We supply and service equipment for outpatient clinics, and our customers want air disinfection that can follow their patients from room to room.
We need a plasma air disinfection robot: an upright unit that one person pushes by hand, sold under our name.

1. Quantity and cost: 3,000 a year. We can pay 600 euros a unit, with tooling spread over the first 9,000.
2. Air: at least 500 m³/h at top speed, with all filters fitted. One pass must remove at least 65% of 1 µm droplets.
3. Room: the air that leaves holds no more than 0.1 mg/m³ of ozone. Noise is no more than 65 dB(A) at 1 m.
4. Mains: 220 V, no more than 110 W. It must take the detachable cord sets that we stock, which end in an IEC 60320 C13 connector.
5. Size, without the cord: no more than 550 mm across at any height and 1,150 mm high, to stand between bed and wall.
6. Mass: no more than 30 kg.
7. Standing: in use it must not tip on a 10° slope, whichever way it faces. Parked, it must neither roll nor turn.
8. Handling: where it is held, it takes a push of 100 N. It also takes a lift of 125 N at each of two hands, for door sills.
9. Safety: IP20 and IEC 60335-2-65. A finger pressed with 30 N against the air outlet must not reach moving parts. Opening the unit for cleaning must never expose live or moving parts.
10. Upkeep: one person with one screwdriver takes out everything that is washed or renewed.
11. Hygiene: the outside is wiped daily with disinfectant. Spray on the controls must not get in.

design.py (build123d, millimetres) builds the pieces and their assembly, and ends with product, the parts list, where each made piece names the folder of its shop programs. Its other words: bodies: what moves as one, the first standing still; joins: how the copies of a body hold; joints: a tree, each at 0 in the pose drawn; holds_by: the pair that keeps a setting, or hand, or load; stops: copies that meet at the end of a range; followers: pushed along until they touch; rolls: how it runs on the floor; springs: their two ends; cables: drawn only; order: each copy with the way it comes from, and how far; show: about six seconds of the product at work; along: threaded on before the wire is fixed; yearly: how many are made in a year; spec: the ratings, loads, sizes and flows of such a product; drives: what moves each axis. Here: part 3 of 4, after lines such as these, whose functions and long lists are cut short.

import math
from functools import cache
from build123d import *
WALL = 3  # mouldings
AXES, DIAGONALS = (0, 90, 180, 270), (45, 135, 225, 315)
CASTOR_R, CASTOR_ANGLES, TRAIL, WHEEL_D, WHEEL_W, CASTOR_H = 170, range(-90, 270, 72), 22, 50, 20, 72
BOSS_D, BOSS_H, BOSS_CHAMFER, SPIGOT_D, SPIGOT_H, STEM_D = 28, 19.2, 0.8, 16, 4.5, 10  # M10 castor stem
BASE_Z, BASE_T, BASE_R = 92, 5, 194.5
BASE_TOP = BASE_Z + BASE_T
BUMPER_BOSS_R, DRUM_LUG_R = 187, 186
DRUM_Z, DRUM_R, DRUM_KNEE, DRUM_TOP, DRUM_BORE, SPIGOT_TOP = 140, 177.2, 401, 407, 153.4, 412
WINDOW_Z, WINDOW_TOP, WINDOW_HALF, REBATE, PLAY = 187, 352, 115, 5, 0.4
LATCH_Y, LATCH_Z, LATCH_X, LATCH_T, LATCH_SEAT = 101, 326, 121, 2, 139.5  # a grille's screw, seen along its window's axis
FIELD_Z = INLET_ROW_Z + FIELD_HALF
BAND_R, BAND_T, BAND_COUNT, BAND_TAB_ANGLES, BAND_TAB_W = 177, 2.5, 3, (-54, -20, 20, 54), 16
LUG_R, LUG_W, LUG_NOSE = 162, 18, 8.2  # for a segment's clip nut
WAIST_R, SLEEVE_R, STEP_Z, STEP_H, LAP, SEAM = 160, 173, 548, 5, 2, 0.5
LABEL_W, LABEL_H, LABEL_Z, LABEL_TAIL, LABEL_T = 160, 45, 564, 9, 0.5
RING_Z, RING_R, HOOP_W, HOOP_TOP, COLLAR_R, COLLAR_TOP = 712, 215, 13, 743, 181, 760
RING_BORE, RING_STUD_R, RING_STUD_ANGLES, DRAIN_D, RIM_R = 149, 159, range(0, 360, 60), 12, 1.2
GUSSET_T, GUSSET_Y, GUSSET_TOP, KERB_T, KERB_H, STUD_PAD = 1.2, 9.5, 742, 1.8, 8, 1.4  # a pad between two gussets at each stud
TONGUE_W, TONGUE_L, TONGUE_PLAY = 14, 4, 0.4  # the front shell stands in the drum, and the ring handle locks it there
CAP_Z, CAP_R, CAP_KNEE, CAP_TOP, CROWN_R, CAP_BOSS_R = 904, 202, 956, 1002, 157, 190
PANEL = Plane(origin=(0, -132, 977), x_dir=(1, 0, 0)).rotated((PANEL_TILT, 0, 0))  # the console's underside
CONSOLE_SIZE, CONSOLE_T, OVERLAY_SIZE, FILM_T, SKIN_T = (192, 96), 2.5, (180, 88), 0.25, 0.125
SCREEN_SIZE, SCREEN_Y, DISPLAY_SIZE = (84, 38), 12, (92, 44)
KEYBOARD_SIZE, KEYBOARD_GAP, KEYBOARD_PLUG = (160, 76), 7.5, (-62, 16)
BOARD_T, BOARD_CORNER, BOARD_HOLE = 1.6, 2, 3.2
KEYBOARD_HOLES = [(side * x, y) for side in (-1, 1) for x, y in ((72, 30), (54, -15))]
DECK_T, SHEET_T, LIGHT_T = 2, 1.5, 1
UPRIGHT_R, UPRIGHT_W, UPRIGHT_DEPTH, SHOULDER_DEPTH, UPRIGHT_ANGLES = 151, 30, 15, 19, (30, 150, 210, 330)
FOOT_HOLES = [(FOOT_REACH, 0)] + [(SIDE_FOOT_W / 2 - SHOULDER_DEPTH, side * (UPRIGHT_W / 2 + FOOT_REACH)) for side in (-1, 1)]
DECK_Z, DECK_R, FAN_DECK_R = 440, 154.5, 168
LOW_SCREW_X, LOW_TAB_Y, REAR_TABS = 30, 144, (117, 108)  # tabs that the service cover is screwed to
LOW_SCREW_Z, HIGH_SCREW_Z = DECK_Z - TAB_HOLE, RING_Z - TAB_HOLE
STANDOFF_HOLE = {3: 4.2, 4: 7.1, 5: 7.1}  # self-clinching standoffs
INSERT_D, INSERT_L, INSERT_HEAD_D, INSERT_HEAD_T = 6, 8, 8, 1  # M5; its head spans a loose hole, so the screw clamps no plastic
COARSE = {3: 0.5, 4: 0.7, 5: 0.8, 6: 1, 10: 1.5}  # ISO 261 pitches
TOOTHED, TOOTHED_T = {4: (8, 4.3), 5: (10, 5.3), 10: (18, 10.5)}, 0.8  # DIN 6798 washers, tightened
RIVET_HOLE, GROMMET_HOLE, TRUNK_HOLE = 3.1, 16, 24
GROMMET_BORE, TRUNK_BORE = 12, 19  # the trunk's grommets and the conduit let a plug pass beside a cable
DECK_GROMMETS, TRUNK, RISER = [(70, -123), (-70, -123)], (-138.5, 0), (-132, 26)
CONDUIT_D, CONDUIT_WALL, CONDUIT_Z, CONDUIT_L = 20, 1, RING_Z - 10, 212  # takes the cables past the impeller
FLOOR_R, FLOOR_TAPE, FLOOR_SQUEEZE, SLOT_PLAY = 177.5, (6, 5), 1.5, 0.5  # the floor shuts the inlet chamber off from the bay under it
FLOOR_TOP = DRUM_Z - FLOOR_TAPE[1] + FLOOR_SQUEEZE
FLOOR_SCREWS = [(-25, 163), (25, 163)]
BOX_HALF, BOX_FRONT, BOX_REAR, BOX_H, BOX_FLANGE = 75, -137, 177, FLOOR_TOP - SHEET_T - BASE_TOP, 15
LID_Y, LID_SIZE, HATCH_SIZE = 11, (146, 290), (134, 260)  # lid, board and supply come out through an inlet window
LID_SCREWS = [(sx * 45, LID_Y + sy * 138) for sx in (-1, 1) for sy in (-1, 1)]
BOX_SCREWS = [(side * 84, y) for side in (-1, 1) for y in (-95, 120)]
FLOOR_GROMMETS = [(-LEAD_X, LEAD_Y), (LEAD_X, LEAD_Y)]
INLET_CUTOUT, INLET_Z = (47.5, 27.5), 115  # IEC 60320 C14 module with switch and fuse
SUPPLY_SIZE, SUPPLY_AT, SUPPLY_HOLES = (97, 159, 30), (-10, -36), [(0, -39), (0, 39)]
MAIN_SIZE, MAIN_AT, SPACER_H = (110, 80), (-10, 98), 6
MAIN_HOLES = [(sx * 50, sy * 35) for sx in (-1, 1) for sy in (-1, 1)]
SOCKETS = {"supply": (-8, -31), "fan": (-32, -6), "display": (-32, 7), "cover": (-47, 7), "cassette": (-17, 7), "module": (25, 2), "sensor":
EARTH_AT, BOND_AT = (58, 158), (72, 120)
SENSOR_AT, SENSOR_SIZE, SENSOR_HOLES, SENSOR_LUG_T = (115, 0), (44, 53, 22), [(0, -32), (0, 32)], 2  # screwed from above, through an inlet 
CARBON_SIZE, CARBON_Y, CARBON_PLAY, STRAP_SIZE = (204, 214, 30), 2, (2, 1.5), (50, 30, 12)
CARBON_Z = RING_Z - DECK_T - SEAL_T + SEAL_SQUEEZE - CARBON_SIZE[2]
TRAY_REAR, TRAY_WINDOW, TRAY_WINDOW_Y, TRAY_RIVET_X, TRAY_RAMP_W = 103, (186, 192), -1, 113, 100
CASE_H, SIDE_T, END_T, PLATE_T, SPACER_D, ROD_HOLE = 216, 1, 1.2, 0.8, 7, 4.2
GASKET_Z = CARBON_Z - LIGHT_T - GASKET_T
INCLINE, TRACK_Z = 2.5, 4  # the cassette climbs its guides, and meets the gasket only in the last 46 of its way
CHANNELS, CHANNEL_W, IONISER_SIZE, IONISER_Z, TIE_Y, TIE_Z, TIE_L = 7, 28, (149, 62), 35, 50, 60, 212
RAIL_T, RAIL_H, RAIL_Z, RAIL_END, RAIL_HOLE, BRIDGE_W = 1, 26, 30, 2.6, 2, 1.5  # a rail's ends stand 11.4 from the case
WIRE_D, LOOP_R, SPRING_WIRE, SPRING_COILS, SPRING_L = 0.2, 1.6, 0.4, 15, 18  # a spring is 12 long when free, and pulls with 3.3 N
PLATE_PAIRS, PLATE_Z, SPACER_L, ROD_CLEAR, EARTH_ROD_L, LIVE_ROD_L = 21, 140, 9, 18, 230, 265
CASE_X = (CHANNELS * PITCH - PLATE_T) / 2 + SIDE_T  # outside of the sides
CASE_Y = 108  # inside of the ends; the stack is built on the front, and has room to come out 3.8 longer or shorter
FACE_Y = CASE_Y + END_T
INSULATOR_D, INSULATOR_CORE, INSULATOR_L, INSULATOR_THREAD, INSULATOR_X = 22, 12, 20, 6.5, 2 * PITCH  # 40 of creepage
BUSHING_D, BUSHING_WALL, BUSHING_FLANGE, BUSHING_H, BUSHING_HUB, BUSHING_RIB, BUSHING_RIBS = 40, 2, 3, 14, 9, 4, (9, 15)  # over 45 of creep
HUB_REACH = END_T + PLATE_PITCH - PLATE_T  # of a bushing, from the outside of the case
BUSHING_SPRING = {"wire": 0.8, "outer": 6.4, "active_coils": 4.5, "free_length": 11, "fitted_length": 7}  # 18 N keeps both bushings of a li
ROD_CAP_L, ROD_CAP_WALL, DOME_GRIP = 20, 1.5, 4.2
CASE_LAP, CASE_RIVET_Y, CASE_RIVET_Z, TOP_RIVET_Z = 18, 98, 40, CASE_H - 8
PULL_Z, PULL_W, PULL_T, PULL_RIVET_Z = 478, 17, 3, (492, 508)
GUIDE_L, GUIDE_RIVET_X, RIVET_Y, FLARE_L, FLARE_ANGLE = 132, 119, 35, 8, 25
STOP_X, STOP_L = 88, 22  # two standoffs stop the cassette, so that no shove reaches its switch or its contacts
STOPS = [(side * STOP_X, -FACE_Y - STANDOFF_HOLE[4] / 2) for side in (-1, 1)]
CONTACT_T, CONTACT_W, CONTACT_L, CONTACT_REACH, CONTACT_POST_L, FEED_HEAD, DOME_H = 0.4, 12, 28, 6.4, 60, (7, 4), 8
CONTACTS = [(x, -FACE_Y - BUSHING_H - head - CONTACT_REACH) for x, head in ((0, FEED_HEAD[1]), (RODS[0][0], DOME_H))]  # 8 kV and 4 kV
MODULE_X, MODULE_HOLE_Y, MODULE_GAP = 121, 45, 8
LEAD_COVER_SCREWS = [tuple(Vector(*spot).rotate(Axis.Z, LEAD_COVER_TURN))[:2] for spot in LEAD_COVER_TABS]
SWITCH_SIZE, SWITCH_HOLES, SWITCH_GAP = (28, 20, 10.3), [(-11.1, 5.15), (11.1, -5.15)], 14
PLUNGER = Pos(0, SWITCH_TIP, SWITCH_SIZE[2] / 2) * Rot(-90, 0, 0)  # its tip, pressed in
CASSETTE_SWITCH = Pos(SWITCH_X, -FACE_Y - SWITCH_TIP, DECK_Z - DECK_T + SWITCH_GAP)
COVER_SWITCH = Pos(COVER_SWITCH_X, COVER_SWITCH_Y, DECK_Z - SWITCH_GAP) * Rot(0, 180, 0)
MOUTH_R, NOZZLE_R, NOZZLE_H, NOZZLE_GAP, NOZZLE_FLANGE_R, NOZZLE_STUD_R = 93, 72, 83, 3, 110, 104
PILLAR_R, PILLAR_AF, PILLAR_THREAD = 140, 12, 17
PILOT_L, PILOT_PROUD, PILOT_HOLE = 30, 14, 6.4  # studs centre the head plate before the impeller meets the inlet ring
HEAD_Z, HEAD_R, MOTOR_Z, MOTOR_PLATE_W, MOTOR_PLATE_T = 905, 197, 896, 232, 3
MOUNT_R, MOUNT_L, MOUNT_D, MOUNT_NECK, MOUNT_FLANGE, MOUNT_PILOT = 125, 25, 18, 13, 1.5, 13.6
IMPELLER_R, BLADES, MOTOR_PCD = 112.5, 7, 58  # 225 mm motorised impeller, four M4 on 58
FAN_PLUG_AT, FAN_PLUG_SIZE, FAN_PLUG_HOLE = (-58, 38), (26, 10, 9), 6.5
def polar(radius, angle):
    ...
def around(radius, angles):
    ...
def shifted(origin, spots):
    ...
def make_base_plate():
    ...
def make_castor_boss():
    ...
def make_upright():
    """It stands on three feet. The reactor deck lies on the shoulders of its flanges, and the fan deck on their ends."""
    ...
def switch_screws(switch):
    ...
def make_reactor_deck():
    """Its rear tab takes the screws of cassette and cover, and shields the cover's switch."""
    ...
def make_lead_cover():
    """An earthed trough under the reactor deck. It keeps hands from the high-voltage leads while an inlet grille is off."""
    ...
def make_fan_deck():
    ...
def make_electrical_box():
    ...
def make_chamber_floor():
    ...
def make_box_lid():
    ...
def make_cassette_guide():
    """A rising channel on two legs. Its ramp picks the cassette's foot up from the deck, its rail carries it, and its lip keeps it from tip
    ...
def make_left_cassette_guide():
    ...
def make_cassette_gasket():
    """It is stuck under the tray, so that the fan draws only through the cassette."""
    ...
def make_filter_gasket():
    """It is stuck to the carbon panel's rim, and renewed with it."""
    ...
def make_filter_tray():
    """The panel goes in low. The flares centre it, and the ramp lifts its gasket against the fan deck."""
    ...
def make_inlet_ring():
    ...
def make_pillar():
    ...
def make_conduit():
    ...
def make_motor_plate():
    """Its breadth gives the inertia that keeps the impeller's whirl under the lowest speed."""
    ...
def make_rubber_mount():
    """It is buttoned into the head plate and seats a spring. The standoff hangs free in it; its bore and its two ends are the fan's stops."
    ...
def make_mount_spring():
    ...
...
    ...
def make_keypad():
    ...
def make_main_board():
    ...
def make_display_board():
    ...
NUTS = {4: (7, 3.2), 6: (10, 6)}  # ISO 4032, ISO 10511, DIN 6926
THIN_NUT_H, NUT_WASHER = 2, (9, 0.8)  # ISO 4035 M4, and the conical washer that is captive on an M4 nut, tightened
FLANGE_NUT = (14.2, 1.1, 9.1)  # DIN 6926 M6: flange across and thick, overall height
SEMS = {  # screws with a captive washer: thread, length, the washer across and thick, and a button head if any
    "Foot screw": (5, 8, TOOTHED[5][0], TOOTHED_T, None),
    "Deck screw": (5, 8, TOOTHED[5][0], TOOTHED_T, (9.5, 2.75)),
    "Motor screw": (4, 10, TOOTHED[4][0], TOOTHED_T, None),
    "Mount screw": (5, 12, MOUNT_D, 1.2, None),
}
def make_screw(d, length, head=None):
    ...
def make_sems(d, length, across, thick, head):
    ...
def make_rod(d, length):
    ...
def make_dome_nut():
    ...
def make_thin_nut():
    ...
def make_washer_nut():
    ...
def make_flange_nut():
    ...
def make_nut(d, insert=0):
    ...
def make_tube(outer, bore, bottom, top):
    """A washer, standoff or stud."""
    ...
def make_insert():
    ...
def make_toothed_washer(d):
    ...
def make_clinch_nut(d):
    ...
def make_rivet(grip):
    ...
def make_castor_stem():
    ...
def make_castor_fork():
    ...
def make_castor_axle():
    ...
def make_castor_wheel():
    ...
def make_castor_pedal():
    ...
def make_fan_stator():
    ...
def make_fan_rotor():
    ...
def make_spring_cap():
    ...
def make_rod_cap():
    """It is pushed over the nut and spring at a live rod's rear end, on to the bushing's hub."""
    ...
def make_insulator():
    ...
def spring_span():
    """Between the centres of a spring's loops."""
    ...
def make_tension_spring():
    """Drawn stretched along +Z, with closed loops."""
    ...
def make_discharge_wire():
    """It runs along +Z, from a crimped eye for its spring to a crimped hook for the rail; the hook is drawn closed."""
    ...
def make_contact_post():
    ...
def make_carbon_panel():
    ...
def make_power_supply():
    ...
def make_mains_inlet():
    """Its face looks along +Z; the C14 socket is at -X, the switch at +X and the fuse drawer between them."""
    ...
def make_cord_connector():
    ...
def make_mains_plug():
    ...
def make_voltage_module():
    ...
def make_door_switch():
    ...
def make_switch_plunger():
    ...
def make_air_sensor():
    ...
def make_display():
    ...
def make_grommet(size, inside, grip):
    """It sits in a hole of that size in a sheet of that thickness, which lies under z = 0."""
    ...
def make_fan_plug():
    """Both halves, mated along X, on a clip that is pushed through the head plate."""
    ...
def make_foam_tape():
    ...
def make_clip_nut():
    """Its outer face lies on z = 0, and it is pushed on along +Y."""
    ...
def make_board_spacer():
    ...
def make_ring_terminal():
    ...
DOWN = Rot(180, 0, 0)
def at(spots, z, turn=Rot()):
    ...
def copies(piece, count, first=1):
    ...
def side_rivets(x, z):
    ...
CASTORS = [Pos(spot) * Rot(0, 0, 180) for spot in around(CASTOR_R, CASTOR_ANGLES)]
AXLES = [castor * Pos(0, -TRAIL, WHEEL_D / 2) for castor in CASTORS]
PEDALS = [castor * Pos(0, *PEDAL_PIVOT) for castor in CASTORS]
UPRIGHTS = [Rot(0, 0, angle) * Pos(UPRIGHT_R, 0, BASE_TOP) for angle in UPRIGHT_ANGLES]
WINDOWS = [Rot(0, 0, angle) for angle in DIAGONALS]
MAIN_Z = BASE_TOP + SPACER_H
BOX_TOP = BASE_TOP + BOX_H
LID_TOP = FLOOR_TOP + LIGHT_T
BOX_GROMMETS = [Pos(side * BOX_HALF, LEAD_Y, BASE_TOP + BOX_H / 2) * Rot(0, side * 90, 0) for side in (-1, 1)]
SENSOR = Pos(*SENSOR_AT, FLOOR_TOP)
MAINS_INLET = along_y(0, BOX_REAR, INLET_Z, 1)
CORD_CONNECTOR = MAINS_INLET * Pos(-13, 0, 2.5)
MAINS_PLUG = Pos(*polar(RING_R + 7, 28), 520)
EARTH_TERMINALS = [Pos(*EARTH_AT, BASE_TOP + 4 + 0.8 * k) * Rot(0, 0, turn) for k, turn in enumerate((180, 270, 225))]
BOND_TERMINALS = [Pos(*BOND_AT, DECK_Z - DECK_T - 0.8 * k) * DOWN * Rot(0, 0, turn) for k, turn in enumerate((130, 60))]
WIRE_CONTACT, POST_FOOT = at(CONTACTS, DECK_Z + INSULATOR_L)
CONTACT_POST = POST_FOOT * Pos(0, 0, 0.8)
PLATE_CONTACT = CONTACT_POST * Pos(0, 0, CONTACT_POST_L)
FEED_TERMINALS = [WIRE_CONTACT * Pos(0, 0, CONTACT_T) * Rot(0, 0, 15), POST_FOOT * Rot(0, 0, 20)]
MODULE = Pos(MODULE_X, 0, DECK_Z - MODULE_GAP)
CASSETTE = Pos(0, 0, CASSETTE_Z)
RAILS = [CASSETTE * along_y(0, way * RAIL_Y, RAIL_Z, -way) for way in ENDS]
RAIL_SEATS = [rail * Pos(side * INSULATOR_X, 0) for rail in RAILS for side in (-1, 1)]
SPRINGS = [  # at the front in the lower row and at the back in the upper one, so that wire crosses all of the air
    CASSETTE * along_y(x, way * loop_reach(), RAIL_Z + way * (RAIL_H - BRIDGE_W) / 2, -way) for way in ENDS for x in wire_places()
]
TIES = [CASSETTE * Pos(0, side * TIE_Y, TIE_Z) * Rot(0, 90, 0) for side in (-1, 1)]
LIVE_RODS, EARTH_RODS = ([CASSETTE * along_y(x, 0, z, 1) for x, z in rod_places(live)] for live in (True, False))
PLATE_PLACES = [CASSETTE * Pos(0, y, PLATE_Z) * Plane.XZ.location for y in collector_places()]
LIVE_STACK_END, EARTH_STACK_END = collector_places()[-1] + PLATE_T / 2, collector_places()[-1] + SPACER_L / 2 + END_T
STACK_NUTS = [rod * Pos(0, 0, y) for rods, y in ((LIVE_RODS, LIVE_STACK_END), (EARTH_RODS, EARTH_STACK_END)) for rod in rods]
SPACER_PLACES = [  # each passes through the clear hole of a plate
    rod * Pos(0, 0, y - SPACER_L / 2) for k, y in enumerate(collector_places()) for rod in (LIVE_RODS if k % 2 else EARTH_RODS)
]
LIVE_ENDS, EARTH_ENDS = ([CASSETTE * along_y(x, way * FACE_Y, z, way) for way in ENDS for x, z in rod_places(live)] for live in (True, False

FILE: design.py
LIVE_FRONTS, LIVE_BACKS = ([end * Pos(0, 0, BUSHING_H) for end in ends] for ends in (LIVE_ENDS[:4], LIVE_ENDS[4:]))  # on the bushings' hubs
FEED = CASSETTE * along_y(0, -FACE_Y, RAIL_Z, -1)
CARBON = Pos(0, CARBON_Y, CARBON_Z)
KEYBOARD = PANEL.location * Pos(0, 0, -KEYBOARD_GAP)
DECK_SCREWS = [Rot(0, 0, angle) * Pos(UPRIGHT_R, 0, z) * Rot(0, 90, 0) for z in (LOW_SCREW_Z, HIGH_SCREW_Z) for angle in UPRIGHT_ANGLES]
LOCK = along_y(0, LOW_TAB_Y, LOW_SCREW_Z, 1)
SWITCHES = {"cassette switch": CASSETTE_SWITCH, "cover switch": COVER_SWITCH}
SWITCH_SCREWS = switch_screws(CASSETTE_SWITCH) + switch_screws(COVER_SWITCH)
HEAD_TOP = HEAD_Z + SHEET_T
MOUNTS = around(MOUNT_R, DIAGONALS)
MOUNT_SEATS = at(MOUNTS, HEAD_TOP + MOUNT_FLANGE)
FAN_PLUG = Pos(*FAN_PLUG_AT, HEAD_TOP)

if __name__ == "__main__":
    boss, stem, fork, axle, wheel, pedal = make_castor_boss(), make_castor_stem(), make_castor_fork(), make_castor_axle(), make_castor_wheel(), make_castor_pedal()
    upright, pillar, tape, mount, mount_spring, spring_cap = make_upright(), make_pillar(), make_foam_tape(), make_rubber_mount(), make_mount_spring(), make_spring_cap()
    grille, prefilter, frame, clip, band = make_inlet_grille(), make_prefilter(), make_prefilter_frame(), make_clip_nut(), make_outlet_grille()
    baffle, plate, live_plate, rail, bushing = make_ioniser_plate(), make_collector_plate(), make_live_plate(), make_cross_rail(), make_bushing()
    washer_nut, thin_nut, bushing_spring, rod_cap = make_washer_nut(), make_thin_nut(), make_bushing_spring(), make_rod_cap()
    wire, spring, contact, dome, flange_nut = make_discharge_wire(), make_tension_spring(), make_contact_spring(), make_dome_nut(), make_flange_nut()
    insulator, switch, plunger, spacer, terminal = make_insulator(), make_door_switch(), make_switch_plunger(), make_board_spacer(), make_ring_terminal()
    assembly = Compound(children=[
        Pos(0, 0, BASE_Z) * make_base_plate(),  # Base plate-1
        *[castor * Pos(0, 0, BASE_Z) * boss for castor in CASTORS],  # Castor boss
        *[castor * Pos(0, 0, CASTOR_H) * make_toothed_washer(STEM_D) for castor in CASTORS],  # Castor washer
        *[castor * stem for castor in CASTORS],  # Castor stem
        *[castor * fork for castor in CASTORS],  # Castor fork
        *[place * axle for place in AXLES],  # Castor axle
        *[place * wheel for place in AXLES],  # Castor wheel
        *[place * pedal for place in PEDALS],  # Castor pedal
        Pos(*SUPPLY_AT, BASE_TOP) * make_power_supply(),  # Power supply-1
        *[place * make_screw(3, 8) for place in at(shifted(SUPPLY_AT, SUPPLY_HOLES), BASE_Z, DOWN)],  # Supply screw
        *[place * spacer for place in at(shifted(MAIN_AT, MAIN_HOLES), BASE_TOP)],  # Board spacer
        Pos(*MAIN_AT, MAIN_Z) * make_main_board(),  # Main board-1
        *[place * make_screw(3, 6) for place in at(shifted(MAIN_AT, MAIN_HOLES), MAIN_Z + BOARD_T)],  # Board screw
        Pos(*EARTH_AT, BASE_Z) * DOWN * make_screw(4, 20),  # Earth stud-1
        Pos(*EARTH_AT, BASE_TOP) * make_toothed_washer(4),  # Toothed washer-1
        Pos(*EARTH_AT, BASE_TOP + TOOTHED_T) * make_nut(4),  # Earth nut-1
        *[place * terminal for place in EARTH_TERMINALS + BOND_TERMINALS + FEED_TERMINALS],  # Ring terminal
        Pos(0, 0, BASE_TOP) * make_electrical_box(),  # Electrical box-1
        *[place * make_screw(4, 6) for place in at(BOX_SCREWS, BASE_TOP + LIGHT_T)],  # Box screw
        *[place * make_clinch_nut(4) for place in at(LID_SCREWS + FLOOR_SCREWS, BOX_TOP - LIGHT_T, DOWN)],  # Lid nut
        Pos(0, 0, BOX_TOP) * make_chamber_floor(),  # Chamber floor-1
        *[place * make_screw(4, 6) for place in at(FLOOR_SCREWS, FLOOR_TOP)],  # Floor screw
        Pos(0, 0, FLOOR_TOP) * make_tube(2 * FLOOR_R, 2 * (FLOOR_R - FLOOR_TAPE[0]), 0, FLOOR_TAPE[1]),  # Floor tape-1
        Pos(0, 0, FLOOR_TOP) * make_box_lid(),  # Box lid-1
        *[place * make_screw(4, 6) for place in at(LID_SCREWS, LID_TOP)],  # Lid screw
        MAINS_INLET * make_mains_inlet(),  # Mains inlet-1
        CORD_CONNECTOR * make_cord_connector(),  # Cord connector-1
        MAINS_PLUG * make_mains_plug(),  # Mains plug-1
        SENSOR * make_air_sensor(),  # Air sensor-1
        *[place * make_clinch_nut(3) for place in at(shifted(SENSOR_AT, SENSOR_HOLES), BOX_TOP, DOWN)],  # Sensor nut
        *[place * make_screw(3, 6) for place in at(shifted(SENSOR_AT, SENSOR_HOLES), FLOOR_TOP + SENSOR_LUG_T)],  # Sensor screw
        *[place * make_grommet(TRUNK_HOLE, TRUNK_BORE, LIGHT_T) for place in BOX_GROMMETS],  # Box grommet
        *[place * make_grommet(TRUNK_HOLE, GROMMET_BORE, SHEET_T) for place in at(FLOOR_GROMMETS, FLOOR_TOP)],  # Floor grommet
        *[place * make_grommet(GROMMET_HOLE, GROMMET_BORE, DECK_T) for place in at(DECK_GROMMETS, DECK_Z)],  # Deck grommet
        *[place * make_grommet(TRUNK_HOLE, TRUNK_BORE, DECK_T) for place in at([TRUNK], DECK_Z) + at([RISER], RING_Z)],  # Trunk grommet
        *[place * make_grommet(TRUNK_HOLE, TRUNK_BORE, SHEET_T) for place in at([RISER, (0, 0)], HEAD_TOP)],  # Head grommet
        Pos(*RISER, CONDUIT_Z) * make_conduit(),  # Conduit-1
        FAN_PLUG * make_fan_plug(),  # Fan plug-1
        *[place * upright for place in UPRIGHTS],  # Upright
        *[place * Pos(x, y, SHEET_T) * make_sems(*SEMS["Foot screw"]) for place in UPRIGHTS for x, y in FOOT_HOLES],  # Foot screw
        make_bumper(),  # Bumper-1
        *[place * make_insert() for place in at(around(BUMPER_BOSS_R, UPRIGHT_ANGLES), BASE_TOP, DOWN)],  # Bumper insert
        *[place * make_screw(5, 12) for place in at(around(BUMPER_BOSS_R, UPRIGHT_ANGLES), BASE_Z, DOWN)],  # Bumper screw
        WINDOWS[0] * make_drum(),  # Drum-1
        *[place * make_screw(4.2, 13) for place in at(around(DRUM_LUG_R, DIAGONALS), DRUM_Z, DOWN)],  # Drum screw
        *[window * Plane.YZ.location * Pos(LATCH_Y, LATCH_Z, latch_face()) * clip for window in WINDOWS],  # Clip nut
        *[window * grille for window in WINDOWS],  # Inlet grille
        *[window * prefilter for window in WINDOWS],  # Prefilter
        *[window * frame for window in WINDOWS],  # Prefilter frame
        *[window * Plane.YZ.location * Pos(LATCH_Y, LATCH_Z, LATCH_SEAT) * make_screw(4, 25) for window in WINDOWS],  # Grille screw
        Pos(0, 0, DECK_Z) * make_reactor_deck(),  # Reactor deck-1
        Pos(0, 0, RING_Z) * make_fan_deck(),  # Fan deck-1
        *[place * Pos(0, 0, -SHEET_T - DECK_T) * DOWN * make_clinch_nut(5) for place in DECK_SCREWS],  # Deck nut
        *[place * make_sems(*SEMS["Deck screw"]) for place in DECK_SCREWS],  # Deck screw
        *[place * Pos(0, 0, -DECK_T) * DOWN * make_clinch_nut(4) for place in [LOCK] + cover_screws()],  # Cover nut
        Pos(*BOND_AT, DECK_Z) * DOWN * make_tube(4, 0, 0, 10),  # Bond stud-1
        Pos(*BOND_AT, DECK_Z - DECK_T - 1.6) * DOWN * washer_nut,  # Bond nut-1
        EARTH_TERMINALS[-1] * Pos(0, 0, 0.8) * washer_nut,  # Bond nut-2
        Pos(0, 0, DECK_Z) * make_cassette_guide(),  # Cassette guide-1
        Pos(0, 0, DECK_Z) * make_left_cassette_guide(),  # Left cassette guide-1
        *[Pos(sx * GUIDE_RIVET_X, sy * RIVET_Y, DECK_Z + LIGHT_T) * make_rivet(DECK_T + LIGHT_T) for sx in (-1, 1) for sy in (-1, 1)],  # Guide rivet
        Pos(0, TRAY_WINDOW_Y, GASKET_Z) * make_cassette_gasket(),  # Cassette gasket-1
        *[place * switch for place in SWITCHES.values()],  # Interlock switch
        *[place * PLUNGER * plunger for place in SWITCHES.values()],  # Switch plunger
        *[place * Pos(0, 0, -SWITCH_GAP) * make_tube(STANDOFF_HOLE[3], 3, 0, SWITCH_GAP) for place in SWITCH_SCREWS],  # Switch standoff
        *[place * Pos(0, 0, SWITCH_SIZE[2]) * make_screw(3, 16) for place in SWITCH_SCREWS],  # Switch screw
        MODULE * make_voltage_module(),  # High-voltage module-1

        *[Pos(MODULE_X, sy * MODULE_HOLE_Y, DECK_Z) * DOWN * make_tube(STANDOFF_HOLE[4], 4, 0, MODULE_GAP) for sy in (-1, 1)],  # Module standoff
        *[MODULE * Pos(0, sy * MODULE_HOLE_Y, -2.5) * DOWN * make_screw(4, 8) for sy in (-1, 1)],  # Module screw
        Pos(0, 0, DECK_Z - DECK_T) * make_lead_cover(),  # Lead cover-1
        *[place * make_clinch_nut(4) for place in at(LEAD_COVER_SCREWS, DECK_Z)],  # Lead cover nut
        *[place * make_screw(4, 6) for place in at(LEAD_COVER_SCREWS, DECK_Z - DECK_T - LIGHT_T, DOWN)],  # Lead cover screw
        *[place * make_tube(STANDOFF_HOLE[4], 4, 0, STOP_L) for place in at(STOPS, DECK_Z - DECK_T)],  # Cassette stop
        *[place * insulator for place in [seat * DOWN for seat in RAIL_SEATS] + at(CONTACTS, DECK_Z)],  # Insulator
        *[place * make_screw(4, 8) for place in at(CONTACTS, DECK_Z - DECK_T, DOWN)],  # Insulator foot screw
        CONTACT_POST * make_contact_post(),  # Contact post-1
        *[place * contact for place in (WIRE_CONTACT, PLATE_CONTACT)],  # Contact spring
        *[place * make_screw(4, 6) for place in (FEED_TERMINALS[0] * Pos(0, 0, 0.8), PLATE_CONTACT * Pos(0, 0, CONTACT_T))],  # Contact screw
        CASSETTE * Rot(0, 0, 180) * make_case_front(),  # Case front-1
        CASSETTE * make_case_back(),  # Case back-1
        CASSETTE * make_case_side(),  # Case side-1
        CASSETTE * make_left_case_side(),  # Left case side-1
        CASSETTE * Pos(0, 0, CASE_H) * make_case_top(),  # Case top-1
        *[place * make_rivet(END_T + SIDE_T) for place in side_rivets(CASE_X + END_T, CASE_RIVET_Z)],  # Case rivet
        *[place * make_rivet(END_T + 2 * SIDE_T) for place in side_rivets(CASE_X + END_T + SIDE_T, TOP_RIVET_Z)],  # Top rivet
        *[CASSETTE * Pos(x, 0, IONISER_Z) * Plane.YZ.location * baffle for x in ioniser_places()],  # Ioniser plate
        *[tie * Pos(0, 0, x - CHANNEL_W / 2) * make_tube(SPACER_D, ROD_HOLE, 0, CHANNEL_W) for x in wire_places() for tie in TIES],  # Ioniser spacer
        *[tie * Pos(0, 0, TIE_L / 2) * make_rod(4, TIE_L) for tie in TIES],  # Ioniser rod
        *[tie * turn * Pos(0, 0, CASE_X) * make_nut(4) for turn in (DOWN, Rot()) for tie in TIES],  # Ioniser nut
        *[place * rail for place in RAILS],  # Cross rail
        *[seat * Pos(0, 0, RAIL_T) * make_screw(4, 6) for seat in RAIL_SEATS],  # Rail screw
        *[seat * DOWN * Pos(0, 0, INSULATOR_L + END_T) * make_screw(4, 6) for seat in RAIL_SEATS],  # Insulator screw
        *[place * spring for place in SPRINGS],  # Tension spring
        *[place * Pos(0, 0, spring_span() + 2 * LOOP_R - SPRING_WIRE) * wire for place in SPRINGS],  # Discharge wire
        *[place * live_plate for place in PLATE_PLACES[::2]],  # Live plate
        *[place * plate for place in PLATE_PLACES[1::2]],  # Collector plate
        CASSETTE * Pos(0, EARTH_STACK_END - END_T / 2, PLATE_Z) * Plane.XZ.location * make_end_plate(),  # End plate-1
        *[place * make_tube(SPACER_D, ROD_HOLE, 0, SPACER_L) for place in SPACER_PLACES],  # Collector spacer
        *[rod * Pos(0, 0, EARTH_ROD_L / 2) * make_rod(4, EARTH_ROD_L) for rod in EARTH_RODS],  # Earth rod
        *[place * washer_nut for place in STACK_NUTS],  # Stack nut
        *[rod * Pos(0, 0, CASE_Y) * DOWN * thin_nut for rod in EARTH_RODS],  # Backing nut
        *[place * make_nut(4) for place in EARTH_ENDS],  # Rod nut
        *[place * Pos(0, 0, DOME_GRIP) * make_rod(4, LIVE_ROD_L) for place in LIVE_FRONTS],  # Live rod
        *[place * dome for place in LIVE_FRONTS],  # Dome nut
        *[place * bushing_spring for place in LIVE_BACKS],  # Bushing spring
        *[place * Pos(0, 0, BUSHING_SPRING["fitted_length"]) * make_nut(4, 1.8) for place in LIVE_BACKS],  # Bushing nut
        *[place * Pos(0, 0, -BUSHING_RIB) * rod_cap for place in LIVE_BACKS],  # Rod cap
        *[place * bushing for place in [FEED] + LIVE_ENDS],  # Bushing
        FEED * Pos(0, 0, BUSHING_H) * make_screw(4, 40, FEED_HEAD),  # Feed screw-1
        *[place * make_nut(4) for place in (FEED * DOWN * Pos(0, 0, HUB_REACH), RAILS[0] * DOWN, RAILS[0] * Pos(0, 0, RAIL_T))],  # Feed nut
        make_cassette_pull(),  # Cassette pull-1
        *[along_y(0, FACE_Y + PULL_T, z, 1) * make_rivet(END_T + PULL_T) for z in PULL_RIVET_Z],  # Pull rivet
        LOCK * Pos(0, 0, PULL_T) * make_screw(4, 8),  # Lock screw-1
        Pos(0, 0, CARBON_Z) * make_filter_tray(),  # Filter tray-1
        *[Pos(sx * TRAY_RIVET_X, sy * RIVET_Y, RING_Z) * make_rivet(DECK_T + LIGHT_T) for sx in (-1, 1) for sy in (-1, 1)],  # Tray rivet
        CARBON * Pos(0, 0, CARBON_SIZE[2]) * make_filter_gasket(),  # Filter gasket-1
        CARBON * make_carbon_panel(),  # Carbon filter-1
        Pos(0, 0, RING_Z) * make_inlet_ring(),  # Inlet ring-1
        *[place * make_tube(4, 0, 0, 10) for place in at(around(NOZZLE_STUD_R, DIAGONALS), RING_Z - DECK_T)],  # Inlet ring stud
        *[place * make_nut(4, 1.8) for place in at(around(NOZZLE_STUD_R, DIAGONALS), RING_Z + LIGHT_T)],  # Inlet ring nut
        *[place * make_tube(6, 0, 0, 16) for place in at(around(RING_STUD_R, RING_STUD_ANGLES) + around(PILLAR_R, AXES), RING_Z - DECK_T)],  # Deck stud
        make_front_shell(),  # Front shell-1
        make_service_cover(),  # Service cover-1
        *[place * Pos(0, 0, 2.5) * make_screw(4, 8) for place in cover_screws()],  # Cover screw
        *[Pos(0, 0, DECK_Z - 1) * Rot(0, 0, turn) * tape for turn in (-90, 90)],  # Foam tape
        Pos(0, 0, LABEL_Z) * Rot(0, 0, -90) * make_name_plate(),  # Name plate-1
        make_ring_handle(),  # Ring handle-1
        *[place * flange_nut for place in at(around(RING_STUD_R, RING_STUD_ANGLES), RING_Z + WALL + STUD_PAD)],  # Handle nut
        *[place * pillar for place in at(around(PILLAR_R, AXES), RING_Z)],  # Pillar
        *[place * make_rod(6, PILOT_L) for place in at(around(PILLAR_R, AXES), HEAD_Z + PILOT_PROUD)],  # Pillar stud
        *[place * flange_nut for place in at(around(PILLAR_R, AXES), HEAD_TOP)],  # Pillar nut
        *[place * band for place in band_places()],  # Outlet grille
        *[place * Pos(LUG_R, 0, HEAD_Z) * Rot(0, 0, -90) * clip for place in band_places()],  # Outlet clip nut
        *[place * make_screw(4, 10) for place in at(band_screws(), HEAD_TOP)],  # Outlet screw
        Pos(0, 0, HEAD_Z) * make_head_plate(),  # Head plate-1
        *[place * make_tube(STANDOFF_HOLE[5], 5, 0, MOUNT_L) for place in at(MOUNTS, MOTOR_Z)],  # Mount standoff
        *[place * mount for place in at(MOUNTS, HEAD_TOP)],  # Rubber mount
        *[place * mount_spring for place in MOUNT_SEATS],  # Mount spring
        *[place * spring_cap for place in at(MOUNTS, MOTOR_Z + MOUNT_L)],  # Spring cap
        *[place * make_sems(*SEMS["Mount screw"]) for place in at(MOUNTS, MOTOR_Z + MOUNT_L)],  # Mount screw
        Pos(0, 0, MOTOR_Z) * make_motor_plate(),  # Motor plate-1
        Pos(0, 0, MOTOR_Z) * make_fan_stator(),  # Fan stator-1
        Pos(0, 0, MOTOR_Z) * make_fan_rotor(),  # Fan rotor-1
        *[place * make_sems(*SEMS["Motor screw"]) for place in at(around(MOTOR_PCD / 2, DIAGONALS), MOTOR_Z + MOTOR_PLATE_T)],  # Motor screw
        make_cap(),  # Cap-1
        Rot(0, 0, -90) * make_notice(),  # Notice-1
        *[place * make_insert() for place in at(around(CAP_BOSS_R, DIAGONALS), HEAD_TOP, DOWN)],  # Cap insert
        *[place * make_screw(5, 8) for place in at(around(CAP_BOSS_R, DIAGONALS), HEAD_Z, DOWN)],  # Cap screw
        PANEL.location * make_console(),  # Console-1
        PANEL.location * make_sealant_bead(),  # Sealant bead-1
        PANEL.location * Pos(0, 0, CONSOLE_T) * make_overlay(),  # Overlay-1
        PANEL.location * Pos(0, 0, CONSOLE_T + FILM_T) * make_panel_film(),  # Panel film-1
        KEYBOARD * make_keypad(),  # Keypad-1
        KEYBOARD * Pos(0, SCREEN_Y) * make_display(),  # Display-1
        KEYBOARD * Pos(0, 0, -BOARD_T) * make_display_board(),  # Display board-1
        *[KEYBOARD * place * make_screw(2.9, 9.5) for place in at(KEYBOARD_HOLES, -BOARD_T, DOWN)],  # Console screw
    ])

# ---------------------------------------------------------------- wiring

UP, LOW, FORE, AFT, LEFT, RIGHT = (0, 0, 1), (0, 0, -1), (0, -1, 0), (0, 1, 0), (-1, 0, 0), (1, 0, 0)
DRAPE = [(204, -12, 655), (220, -30, 712), (216, -41, 746), (199, -45, 750), (190, -38, 731), (191.5, -20, 720), (191.5, -3, 720), (193, 11, 733), (208, 22, 750), (222, 28, 715)]  # radius, angle, height
SERVICE_LOOP = [(-110, 62, 958), (-30, 110, 962), (70, 70, 962), (70, -20, 950), (-10, -45, 932), (-55, -78, 930)]  # lets the cap be lifted and unplugged
PAIR = ((-1, "red plastic"), (1, "white plastic"))


def cable(d, finish, *points, starts_on="frame"):
    """Points are (x, y, z) or (x, y, z, way); without a way the cable heads from the point before to the one after."""
    spots = [Vector(p[:3]) for p in points]
    ways = [Vector(p[3]) if len(p) > 3 else after - before for p, before, after in zip(points, spots[:1] + spots, spots[1:] + spots[-1:])]
    bodies = [starts_on] + ["frame"] * (len(points) - 1)
    return {"d": d, "finish": finish, "through": [[body, list(spot), list(way.normalized())] for body, spot, way in zip(bodies, spots, ways)]}


def socket(name, dx=0):
    return MAIN_AT[0] + SOCKETS[name][0] + dx, MAIN_AT[1] + SOCKETS[name][1], MAIN_Z + BOARD_T + 6, UP


def through(spot, z, dx=0, dy=0):
    return spot[0] + dx, spot[1] + dy, z, UP


def leaving(k, dy, dz, dx_up, dy_up):
    """Out through the left (0) or right (1) side of the box and up through the floor, so far off each grommet's centre."""
    x, y, z = BOX_GROMMETS[k].position
    return (x, y + dy, z + dz, (LEFT, RIGHT)[k]), through(FLOOR_GROMMETS[k], FLOOR_TOP + 2, dx_up, dy_up)


def trunk(dy):
    """Inside the rear left upright, then up through both decks and the conduit."""
    stations = [((-94, 55), 260), (TRUNK, DECK_Z - 20), (TRUNK, DECK_Z + 10), (RISER, CONDUIT_Z - 5), (RISER, CONDUIT_Z + CONDUIT_L + 2)]
    return [through(spot, z, 0, dy) for spot, z in stations]


def end_on(place, spot, way):
    point = (place * Pos(spot)).position
    return *point, (place * Pos(Vector(spot) + Vector(way))).position - point


def lug(place, sense):
    return end_on(place, (14, 0, 2), (sense, 0, 0))


def supply_terminal(k, way):
    """From the right: live, neutral, earth, two minus, two plus."""
    return SUPPLY_AT[0] + 28.5 - 9.5 * k, SUPPLY_AT[1] + SUPPLY_SIZE[1] / 2 - 2, BASE_TOP + 16, way


def switch_tab(place, side):
    return end_on(place, (-SWITCH_SIZE[0] / 2 - 8, 2.5 * side, SWITCH_SIZE[2] / 2), RIGHT)


def fan_plug(end, way):
    return end_on(FAN_PLUG, (end * FAN_PLUG_SIZE[0] / 2, 0, FAN_PLUG_SIZE[2] / 2), way)


def inlet_tab(x):
    return x, BOX_REAR - 30, INLET_Z, FORE


#   220 V 0.6 A: cord, inlet with switch and fuse in the live core, power supply. Earth: inlet, stud, supply, reactor deck.
#   24 V 6.5 A: power supply to main board J1.
#   24 V 3.4 A: fuse F1, relay K1, J2, fan cable (24 V, 0 V, speed, tachometer) and its plug to the driver inside the fan motor.
#   24 V 0.6 A: fuse F2, J4 cover switch, J5 cassette switch, then both relays' coils and, by K2, J3 to the high-voltage module.
#     Either switch stops fan and module, and the module is fed only while the fan is.
#   8 kV 0.6 mA: module, lead, low contact spring, feed screw, front rail, springs and wires; back through the ioniser's plates and rods.
#   4 kV 0.1 mA: module, lead, post, high contact spring, dome nut, live rod and plates; back through the earthed plates and rods.
#     Both return by case, pull, lock screw, deck and bond.
#   5 V 0.2 A: converter U1; J6 to the display board with its keys, J7 to the air sensor.
CABLES = [
    cable(
        7, "black rubber", end_on(CORD_CONNECTOR, (0, 0, 45), UP), (25, 262, 150), (125, 195, 250), (186, 84, 335), (180, 76, 420), (190, 25, 570),
        *[(*polar(radius, angle), z) for radius, angle, z in DRAPE], end_on(MAINS_PLUG, (0, 0, 40), LOW),
    ),
    cable(2.4, "brown plastic", inlet_tab(14), (30, 128, 126), (52, 100, 126, FORE), (40, 62, 120), supply_terminal(0, FORE)),
    cable(2.4, "blue plastic", inlet_tab(-14), (8, 128, 131), (56, 100, 131, FORE), (30, 64, 126), supply_terminal(1, FORE)),
    cable(2.4, "#7fb21f plastic", inlet_tab(0), (12, 136, 118, RIGHT), (30, 148, 110), lug(EARTH_TERMINALS[0], -1)),
    cable(2.4, "#7fb21f plastic", lug(EARTH_TERMINALS[1], 1), (60, 100, 108, FORE), (45, 62, 112), (14, 56, 114), supply_terminal(2, FORE)),
    cable(2.4, "#7fb21f plastic", lug(EARTH_TERMINALS[2], 1), (45, 132, 112), (58, 108, 113), *leaving(1, 4, -3, 2, 3), (45, 104, 390), lug(BOND_TERMINALS[0], -1)),
    cable(2.8, "black plastic", supply_terminal(4, AFT), (-19, 50, 121.5, UP), (-17.5, 58.5, 130, AFT), (-16, 67, 121.5, LOW), (-16, 67, socket("supply")[2] + 4, LOW)),
    cable(2.8, "red plastic", supply_terminal(5, AFT), (-27, 50, 121.5, UP), (-23.5, 58.5, 130, AFT), (-20, 67, 121.5, LOW), (-20, 67, socket("supply")[2] + 4, LOW)),
    cable(5.5, "black plastic", socket("fan"), (-58.5, 93, 127.5, LEFT), *leaving(0, -3, 5.5, 0, -2.7), *trunk(-2.7), (-112, 28, HEAD_Z + 33), fan_plug(-1, RIGHT)),
    cable(5.5, "black plastic", through((0, 0), MOTOR_Z), through((0, 0), HEAD_Z + 10), (-10, 18, HEAD_Z + 33), fan_plug(1, LEFT), starts_on="fan motor"),
    cable(4, "grey plastic", socket("display"), (-55, 104, 124, LEFT), *leaving(0, 3.5, 5.5, 0, 3), *trunk(3), *SERVICE_LOOP, end_on(KEYBOARD, (*KEYBOARD_PLUG, -BOARD_T - 6), UP)),
    *[
        cable(1.6, finish, socket("cover", 1.25 * k), (-65, 102 + k, 118, LEFT), *leaving(0, 3 + k, -1, -4.2, 1.4 + 0.9 * k), (-11, 110 + 2 * k, 385), (4, 121 + 2 * k, 410, UP), switch_tab(COVER_SWITCH, k))
        for k, finish in PAIR
    ],
    *[
        cable(
            1.6, finish, socket("cassette", 1.25 * k), (-38, 98 + k, 120, LEFT), *leaving(0, k - 2, -1, 4.2, 1.4 + 0.9 * k), (-86, 50 + 2 * k, 250), (-76, -105 + k, 395),
            through(DECK_GROMMETS[1], DECK_Z + 4, -3, k), switch_tab(CASSETTE_SWITCH, k),
        )
        for k, finish in PAIR
    ],
    cable(4, "black plastic", socket("module"), (30, 98, 123, RIGHT), *leaving(1, -3, 3, -2, -2.5), (94, 64, 385), end_on(MODULE, (-8, MODULE_HOLE_Y - 7, -18), FORE)),
    cable(
        3.5, "grey plastic", socket("sensor"), (35, 108, 122, RIGHT), *leaving(1, 2, 3, -2.4, 2.6), (97, 78, 165, FORE), (104, 48, 150),
        end_on(SENSOR, (-8, SENSOR_SIZE[1] / 2, SENSOR_SIZE[2] / 2), FORE),
    ),
    cable(2.4, "#7fb21f plastic", end_on(MODULE, (-15, MODULE_HOLE_Y - 7, -8), AFT), (96, 80, 426), lug(BOND_TERMINALS[1], -1)),
    cable(
        4.5, "red rubber", end_on(MODULE, (-16, 7 - MODULE_HOLE_Y, -16), FORE), (96, -60, 412), (76, -106, 410), through(DECK_GROMMETS[0], DECK_Z - 4, -1, 2.5),
        through(DECK_GROMMETS[0], DECK_Z + 6, -1, 2.5), (48, -121, DECK_Z + 25, LEFT), lug(FEED_TERMINALS[0], -1),
    ),
    cable(
        4.5, "white rubber", end_on(MODULE, (-10, 7 - MODULE_HOLE_Y, -16), FORE), (103, -58, 411), (82, -111, 409), through(DECK_GROMMETS[0], DECK_Z - 4, 1.5, -2.5),
        through(DECK_GROMMETS[0], DECK_Z + 4, 1.5, -2.5), lug(FEED_TERMINALS[1], -1),
    ),
]

# ---------------------------------------------------------------- the product

WHITE, BLUE, DARK, ZINC = "#eceef1 plastic", "#2f9bf5 plastic", "#2b3040 plastic", "zinc steel"
PLASTIC, GALVANISED, ALUMINIUM, STAINLESS = "ABS V0", "galvanised steel DX51D", "aluminium 5052-H32", "stainless steel 304"
INSULATING = "PBT-GF30 V0"  # a tracking-proof grade, CTI 600
CASTOR = "swivel castor 50 x 20 with total-lock brake, M10 stem, 40 kg"
DOOR_SWITCH = "door interlock switch 24 V 5 A, plunger with 7 of travel and return spring"
FAN = "centrifugal fan 225 with brushless motor, 24 V 80 W"


def made(name, material, finish, **more):
    return {name: {"folder": name.lower().replace(" ", "_"), "material": material, "finish": finish, **more}}


def bought(name, sold_as, finish, material, grams, **more):
    return {name: {"bought": sold_as, "finish": finish, "material": material, "grams": grams, **more}}


def thread(d, start, end, male=False):
    return {"male": male, "d": d, "pitch": COARSE[d], "from": list(start), "to": list(end)}


def put(names, way=UP, travel=40, **more):
    return {"put": [names] if isinstance(names, str) else names, "from": list(way), "travel": travel, **more}


def each(names, places, travel=25, sense=1):
    """One step a copy, each along the z of its own place."""
    return [put(name, Plane(place).z_dir * sense, travel) for name, place in zip(names, places)]


def pairs(names, others, how):
    return [[name, other, how] for name, other in zip(names, [others] * len(names) if isinstance(others, str) else others)]


def castor_copies(k):
    return [f"Castor {part}-{k}" for part in ("stem", "fork", "axle", "wheel", "pedal")]


def sems(name, grams):
    d, length, across, thick, head = SEMS[name]
    sold_as = f"{'button' if head else 'pan'} head screw M{d} x {length} with captive {'toothed' if thick == TOOTHED_T else f'plain {across}'} washer"
    return bought(name, sold_as, ZINC, "steel", grams, threads=[thread(d, (0, 0, 0), (0, 0, thick - length), True)])


STANDARD = {
    "ISO7045 M3x6": ("Board screw", "Sensor screw"),
    "ISO7045 M3x8": ("Supply screw",),
    "ISO7045 M3x16": ("Switch screw",),
    "ISO7045 M4x6": ("Box screw", "Floor screw", "Lid screw", "Contact screw", "Insulator screw", "Rail screw", "Lead cover screw"),
    "ISO7045 M4x8": ("Module screw", "Insulator foot screw", "Lock screw", "Cover screw"),
    "ISO7045 M4x10": ("Outlet screw",),
    "ISO7045 M4x20": ("Earth stud",),
    "ISO7045 M4x25": ("Grille screw",),
    "ISO4762 M4x40": ("Feed screw",),
    "ISO7045 M5x8": ("Cap screw",),
    "ISO7045 M5x12": ("Bumper screw",),
    "TAPPING 2.9x9.5": ("Console screw",),
    "TAPPING 4.2x13": ("Drum screw",),
    f"ROD M4x{TIE_L}": ("Ioniser rod",),
    f"ROD M4x{EARTH_ROD_L}": ("Earth rod",),
    f"ROD M4x{LIVE_ROD_L}": ("Live rod",),
    f"ROD M6x{PILOT_L}": ("Pillar stud",),
    "ISO4032 M4": ("Earth nut", "Feed nut", "Ioniser nut", "Rod nut"),
    "DIN1587 M4": ("Dome nut",),
    "ISO4035 M4": ("Backing nut",),
    "ISO10511 M4": ("Inlet ring nut", "Bushing nut"),
    "CLINCH M3": ("Sensor nut",),
    "CLINCH M4": ("Cover nut", "Lid nut", "Lead cover nut"),
    "CLINCH M5": ("Deck nut",),
    "STANDOFF M3x14": ("Switch standoff",),
    "STANDOFF M4x8": ("Module standoff",),
    f"STANDOFF M4x{STOP_L}": ("Cassette stop",),
    f"STANDOFF M5x{MOUNT_L}": ("Mount standoff",),
    "STUD M4x10": ("Inlet ring stud", "Bond stud"),
    "STUD M6x16": ("Deck stud",),
    "RIVET 3x2.2": ("Case rivet",),
    "RIVET 3x4.2": ("Pull rivet",),
    "RIVET 3x3": ("Guide rivet", "Tray rivet"),
}
LOCK_WASHERS = {"Toothed washer": 4, "Castor washer": STEM_D}
CLIP_NUT = ("spring clip nut M4", ZINC, "spring steel", 2)
CLIP_THREAD = [thread(4, (0, 0, -LATCH_T - 1), (0, 0, -LATCH_T - 4.6))]
LOCK_NUT = ("flange nut with nylon insert DIN 6926 M6", ZINC, "steel", 4)
LOCK_THREAD = [thread(6, (0, 0, 0), (0, 0, FLANGE_NUT[2]))]
WASHER_NUT = ("hexagon nut M4 with captive conical spring washer", ZINC, "steel", 1)
WASHER_THREAD = [thread(4, (0, 0, NUT_WASHER[1]), (0, 0, NUT_WASHER[1] + NUTS[4][1]))]
INSERT = (f"headed brass heat-set insert M5 x {INSERT_L}, knurled, head {INSERT_HEAD_D} x {INSERT_HEAD_T}", "brass", "brass", 0.85)
INSERT_THREAD = [thread(5, (0, 0, 0), (0, 0, -INSERT_HEAD_T - INSERT_L))]
WIRES = len(SPRINGS)
DRAWN_OUT = (0, *polar(1, -INCLINE))
OUTWARD = [(*polar(1, angle), 0) for angle in DIAGONALS]
PANEL_UP = tuple(PANEL.z_dir)
PANEL_DOWN = tuple(-PANEL.z_dir)


CASSETTE_COUNTS = {
    "Case front": 1, "Case back": 1, "Case side": 1, "Left case side": 1, "Case top": 1, "Case rivet": 4, "Top rivet": 4, "Cassette pull": 1, "Pull rivet": 2,
    "Ioniser plate": CHANNELS - 1, "Ioniser spacer": 2 * CHANNELS, "Ioniser rod": 2, "Ioniser nut": 4,
    "Cross rail": 2, "Insulator": 4, "Insulator screw": 4, "Rail screw": 4, "Tension spring": WIRES, "Discharge wire": WIRES, "Feed screw": 1, "Feed nut": 3,
    "Live plate": PLATE_PAIRS, "Collector plate": PLATE_PAIRS - 1, "End plate": 1, "Collector spacer": len(SPACER_PLACES), "Stack nut": 8,
    "Earth rod": 4, "Backing nut": 4, "Rod nut": 8, "Live rod": 4, "Dome nut": 4, "Bushing": 9, "Bushing spring": 4, "Bushing nut": 4, "Rod cap": 4,
}
UNSCREWED, COVER_TRAVEL, CASSETTE_TRAVEL, CARBON_TRAVEL = 3600, 220, 340, 330
COVER_SCREWS = {f"cover screw {k}": place for k, place in enumerate(cover_screws(), 1)}
COVER_OFF = {**dict.fromkeys(COVER_SCREWS, UNSCREWED), "cover": COVER_TRAVEL}
UNLOCKED = {**COVER_OFF, "lock screw": UNSCREWED}


def service_screw(name, place, **more):
    return {"name": name, "type": "screw", "on": "frame", "moves": name, "at": list(place.position), "axis": AFT, "pitch": COARSE[4], "range": [0, UNSCREWED], "comes_out": True, **more}


def service_slide(name, travel, after, way=AFT):
    return {"name": name, "type": "slide", "on": "frame", "moves": name, "at": [0, 0, STEP_Z], "axis": way, "range": [0, travel], "comes_out": True, "after": after}


def rail_steps(k, outward, inward):
    """The front (0) or back (1) rail goes on its end of the case."""
    first = 1 + 2 * k
    return [
        put(copies("Insulator", 2, first), inward), put(copies("Insulator screw", 2, first), outward),
        put(f"Cross rail-{k + 1}", inward), put(copies("Rail screw", 2, first), inward),
    ]


def stack_steps(spacer, rods, plates, way):
    """Spacers and plates are threaded on their rods in turn."""
    return [step for k, plate in enumerate(plates) for step in (put(copies(spacer, rods, rods * k + 1), way, 270), put(plate, way, 270))]


def seated(piece, seats, sizes, lower, upper):
    """Compression springs that stand on these seats, between two bodies."""
    return [
        {"copy": name, "from": [lower, list(seat.position)], "to": [upper, list((seat * Pos(0, 0, sizes["fitted_length"])).position)]}
        for name, seat in zip(copies(piece, len(seats)), seats)
    ]


def grille_steps(k):
    window, inward = WINDOWS[k - 1], [-v for v in OUTWARD[k - 1]]
    steps = [put(f"Inlet grille-{k}"), put(f"Prefilter-{k}", inward, 60), put(f"Prefilter frame-{k}", inward, 60)]
    hinge = window * Pos(window_edge(WINDOW_Z) + 4, -WINDOW_HALF, FIELD_Z)
    swung_in = put(f"@inlet {k}", (*polar(1, DIAGONALS[k - 1] + 30), 0), 80, turn={"at": list(hinge.position), "axis": UP, "angle": -20})
    return [{"group": f"inlet {k}", "steps": steps}, swung_in, put(f"Grille screw-{k}", OUTWARD[k - 1])]


ORDER = [
    put("Base plate-1"), put(copies("Castor boss", len(CASTORS)), LOW), put(copies("Castor washer", len(CASTORS)), LOW),
    *[put(castor_copies(k + 1), LOW) for k in range(len(CASTORS))],
    put("Power supply-1"), put(copies("Supply screw", 2), LOW),
    put(copies("Board spacer", 4)), put("Main board-1"), put(copies("Board screw", 4)),
    put("Earth stud-1", LOW), put("Toothed washer-1"), put("Earth nut-1"), *[put(name) for name in copies("Ring terminal", 3)], put("Bond nut-2"),
    {"group": "box", "steps": [put("Electrical box-1"), put(copies("Lid nut", 6), LOW, 60), put("Mains inlet-1", AFT), *each(copies("Box grommet", 2), BOX_GROMMETS)]},
    put("@box", UP, 60), put(copies("Box screw", 4), UP, 60),
    put(copies("Upright", 4)), put(copies("Foot screw", len(UPRIGHTS) * len(FOOT_HOLES))),
    {"group": "floor", "steps": [put("Chamber floor-1"), put(copies("Sensor nut", 2), LOW), put("Floor tape-1"), put(copies("Floor grommet", 2))]},
    put("@floor", UP, 640), put(copies("Floor screw", 2)),
    {"group": "skirt", "steps": [
        put("Drum-1"), put(copies("Clip nut", 4), LOW, 200), put("Bumper-1", UP, 330), put(copies("Bumper insert", 4), LOW), put(copies("Drum screw", 4), LOW, 70),
    ]},
    put("@skirt", UP, 640), put(copies("Bumper screw", 4), LOW),
    {"group": "reactor deck", "steps": [
        put("Reactor deck-1"), *each(copies("Deck nut", 4), DECK_SCREWS, sense=-1), put(copies("Cover nut", 2), FORE), put("Bond stud-1"), put(copies("Lead cover nut", 2)),
        put(copies("Switch standoff", 2) + copies("Cassette stop", 2), LOW), put(copies("Switch standoff", 2, 3)), put(copies("Module standoff", 2)),
        put(["Cassette guide-1", "Left cassette guide-1"]), put(copies("Guide rivet", 4)), put(copies("Deck grommet", 2)), put("Trunk grommet-1"),
        put(["Interlock switch-1", "Switch plunger-1"]), put(copies("Switch screw", 2)),
        put(["Interlock switch-2", "Switch plunger-2"], LOW), put(copies("Switch screw", 2, 3), LOW),
        put("High-voltage module-1", LOW), put(copies("Module screw", 2), LOW),
        put("Ring terminal-4", LOW), put("Ring terminal-5", LOW), put("Bond nut-1", LOW),
        put(copies("Insulator", 2, 5)), put(copies("Insulator foot screw", 2), LOW), put("Ring terminal-7"), put("Contact post-1"),
        put(copies("Contact spring", 2)), put("Ring terminal-6"), put(copies("Contact screw", 2)),
        put("Lead cover-1", LOW), put(copies("Lead cover screw", 2), LOW),  # once the high-voltage leads are laid
    ]},
    put("@reactor deck", UP, 320), *each(copies("Deck screw", 4), DECK_SCREWS),
    {"group": "fan deck", "steps": [
        put("Fan deck-1"), *each(copies("Deck nut", 4, 5), DECK_SCREWS, 12, -1), put(copies("Cover nut", 2, 3), FORE, 12),
        put(copies("Deck stud", 10), LOW), put(copies("Inlet ring stud", 4), LOW), put("Filter tray-1", LOW), put(copies("Tray rivet", 4)),
        put("Cassette gasket-1", LOW), put("Trunk grommet-2"), put("Inlet ring-1"), put(copies("Inlet ring nut", 4)),
    ]},

    put("@fan deck", UP, 60), *each(copies("Deck screw", 4, 5), DECK_SCREWS),
    {"group": "front", "steps": [put("Front shell-1"), put("Foam tape-1", AFT, 180), put("Name plate-1", FORE)]},
    {"put": ["@front"], "path": [[0, 0, TONGUE_L + 1], [0, -220, 0]]},
    put("Ring handle-1", UP, 100), put(copies("Handle nut", 6), UP, 60),
    put(copies("Pillar", 4)), put(copies("Pillar stud", 4)),
    {"group": "motor", "steps": [put("Motor plate-1"), put(copies("Mount standoff", 4), LOW), put(["Fan stator-1", "Fan rotor-1"], LOW), put(copies("Motor screw", 4))]},
    *[
        {"group": f"outlet {k}", "steps": [put(f"Outlet grille-{k}"), put(f"Outlet clip nut-{k}", -Plane(place).x_dir)]}
        for k, place in enumerate(band_places(), 1)
    ],
    {"group": "fan", "steps": [
        put("Head plate-1"), put(copies("Rubber mount", 4)), put(copies("Head grommet", 2)), put("Fan plug-1"),
        put("@motor", LOW), put(copies("Mount spring", 4)), put(copies("Spring cap", 4)), put(copies("Mount screw", 4)),
        *[put(f"@outlet {k + 1}", LOW, 180) for k in range(BAND_COUNT)], put(copies("Outlet screw", BAND_COUNT)),
    ]},
    put("@fan", UP, 200), put(copies("Pillar nut", 4)), put("Conduit-1", UP, 230),
    {"group": "display", "steps": [put("Display board-1"), put("Display-1", PANEL_UP)]},
    {"group": "console", "steps": [
        put("Console-1"), put("Keypad-1", PANEL_DOWN), put("@display", PANEL_DOWN), put(copies("Console screw", 4), PANEL_DOWN),
        put("Overlay-1", PANEL_UP), put("Panel film-1", PANEL_UP),
    ]},
    {"group": "cap", "steps": [
        put("Cap-1"), put(copies("Cap insert", 4), LOW), put("@console", PANEL_UP, 50), put("Sealant bead-1", PANEL_UP), put("Notice-1", FORE),
    ]},
    put("@cap"), *[{"put": [name], "path": [[0, 0, RING_Z - HEAD_Z - 20], [60 * v for v in way]]} for name, way in zip(copies("Cap screw", 4), OUTWARD)],
    {"group": "ioniser", "steps": [
        put("Left case side-1"), put(copies("Ioniser rod", 2), RIGHT), put(copies("Ioniser nut", 2), LEFT),
        *stack_steps("Ioniser spacer", 2, copies("Ioniser plate", CHANNELS - 1), RIGHT), put(copies("Ioniser spacer", 2, 2 * CHANNELS - 1), RIGHT, 60),
        put("Case side-1", RIGHT), put(copies("Ioniser nut", 2, 3), RIGHT),
    ]},
    {"group": "back", "steps": [put("Case back-1"), put("Cassette pull-1", AFT), put(copies("Pull rivet", 2), AFT), *rail_steps(1, AFT, FORE)]},
    {"group": "cassette", "steps": [
        put("Case front-1"), *rail_steps(0, FORE, AFT), put(copies("Bushing", 5), FORE), put(copies("Feed nut", 2)), put("Feed screw-1", FORE, 60), put("Feed nut-3", AFT),
        put(copies("Earth rod", 4) + copies("Live rod", 4), AFT), put(copies("Rod nut", 4) + copies("Dome nut", 4), FORE),
        *stack_steps("Collector spacer", 4, [f"{'Collector' if k % 2 else 'Live'} plate-{k // 2 + 1}" for k in range(len(PLATE_PLACES))], AFT),
        # Each stack is clamped by its own nuts, whatever its length. The backing nuts are run down to a gauge of the case's length
        put(copies("Stack nut", 4), AFT, 50), put("End plate-1", AFT, 50), put(copies("Stack nut", 4, 5), AFT), put(copies("Backing nut", 4), AFT),
        put("@ioniser", AFT, 260), put("@back", AFT, 60), put(copies("Case rivet", 2), RIGHT), put(copies("Case rivet", 2, 3), LEFT),
        put("Case top-1"), put(copies("Top rivet", 2), RIGHT), put(copies("Top rivet", 2, 3), LEFT), put(copies("Rod nut", 4, 5), AFT),
        put(copies("Bushing", 4, 6), AFT), put(copies("Bushing spring", 4), AFT), put(copies("Bushing nut", 4), AFT), put(copies("Rod cap", 4), AFT),
        # The wires are hooked in last, through the open bottom of the finished case
        {"put": copies("Tension spring", WIRES), "in_place": "opened"}, {"put": copies("Discharge wire", WIRES), "in_place": "opened"},
    ]},
    {"group": "carbon", "steps": [put("Carbon filter-1"), put("Filter gasket-1")]},
    put("@carbon", AFT, CARBON_TRAVEL), put("@cassette", DRAWN_OUT, CASSETTE_TRAVEL), put("Lock screw-1", AFT),
    {"group": "cover", "steps": [put("Service cover-1"), put("Foam tape-2", FORE, 180)]},
    put("@cover", AFT, COVER_TRAVEL), put(copies("Cover screw", 3), AFT, 50),
    # When all leads are plugged in, the lid goes on edge through the rear left window and is laid down
    {"put": ["Box lid-1"], "turn": {"at": [-LID_SIZE[0] / 2, 0, FLOOR_TOP], "axis": AFT, "angle": -90}, "path": [[20, 0, 60], [0, 400, 0]]},
    *[{"put": [name], "path": [[0, 0, 100], [0, math.copysign(120, y), 0]]} for name, (x, y) in zip(copies("Lid screw", 4), LID_SCREWS)],
    # The sensor and its screws go in, and come out, through the rear right window
    *[{"put": [name], "path": [[0, 0, 100], [-SENSOR_AT[0], 0, 0], [*polar(260, 60), 0]]} for name in ["Air sensor-1", *copies("Sensor screw", 2)]],
    *[step for k in range(1, 5) for step in grille_steps(k)],
    put("Cord connector-1", AFT), put("Mains plug-1", AFT),  # the two ends of one moulded cord set
]

product = {
    "name": "Plasma air disinfection robot",
    "yearly": 3000,
    "pieces": {
        **made("Base plate", "mild steel S235", "dark grey paint"),
        **made("Castor boss", "mild steel S235", "dark grey paint"),
        **made("Upright", "galvanised steel S350GD", ZINC),
        **made("Electrical box", GALVANISED, ZINC),
        **made("Box lid", GALVANISED, ZINC),
        **made("Chamber floor", GALVANISED, ZINC),
        **made("Reactor deck", GALVANISED, ZINC),
        **made("Lead cover", GALVANISED, ZINC),
        **made("Fan deck", GALVANISED, ZINC),
        **made("Cassette guide", GALVANISED, ZINC),
        **made("Left cassette guide", GALVANISED, ZINC),
        **made("Filter tray", GALVANISED, ZINC),
        **made("Motor plate", GALVANISED, ZINC),
        **made("Head plate", GALVANISED, ZINC),
        **made("Pillar", "free-cutting steel 11SMnPb30", ZINC),
        **made("Conduit", "PVC", "light grey plastic"),
        **made("Inlet ring", ALUMINIUM, "aluminium"),
        **made("Case front", ALUMINIUM, "aluminium"),
        **made("Case back", ALUMINIUM, "aluminium"),
        **made("Case side", ALUMINIUM, "aluminium"),
        **made("Left case side", ALUMINIUM, "aluminium"),
        **made("Case top", ALUMINIUM, "aluminium"),
        **made("Ioniser plate", ALUMINIUM, "aluminium"),
        **made("Collector plate", ALUMINIUM, "aluminium"),
        **made("Live plate", ALUMINIUM, "aluminium"),
        **made("End plate", ALUMINIUM, "aluminium"),
        **made("Cassette pull", ALUMINIUM, "aluminium"),
        **made("Cross rail", STAINLESS, "stainless steel"),
        **made("Contact spring", "stainless spring steel 301", "stainless steel", flexible=True),
        **made("Bushing", INSULATING, "light grey plastic"),
        **made("Bushing spring", STAINLESS, "stainless steel"),
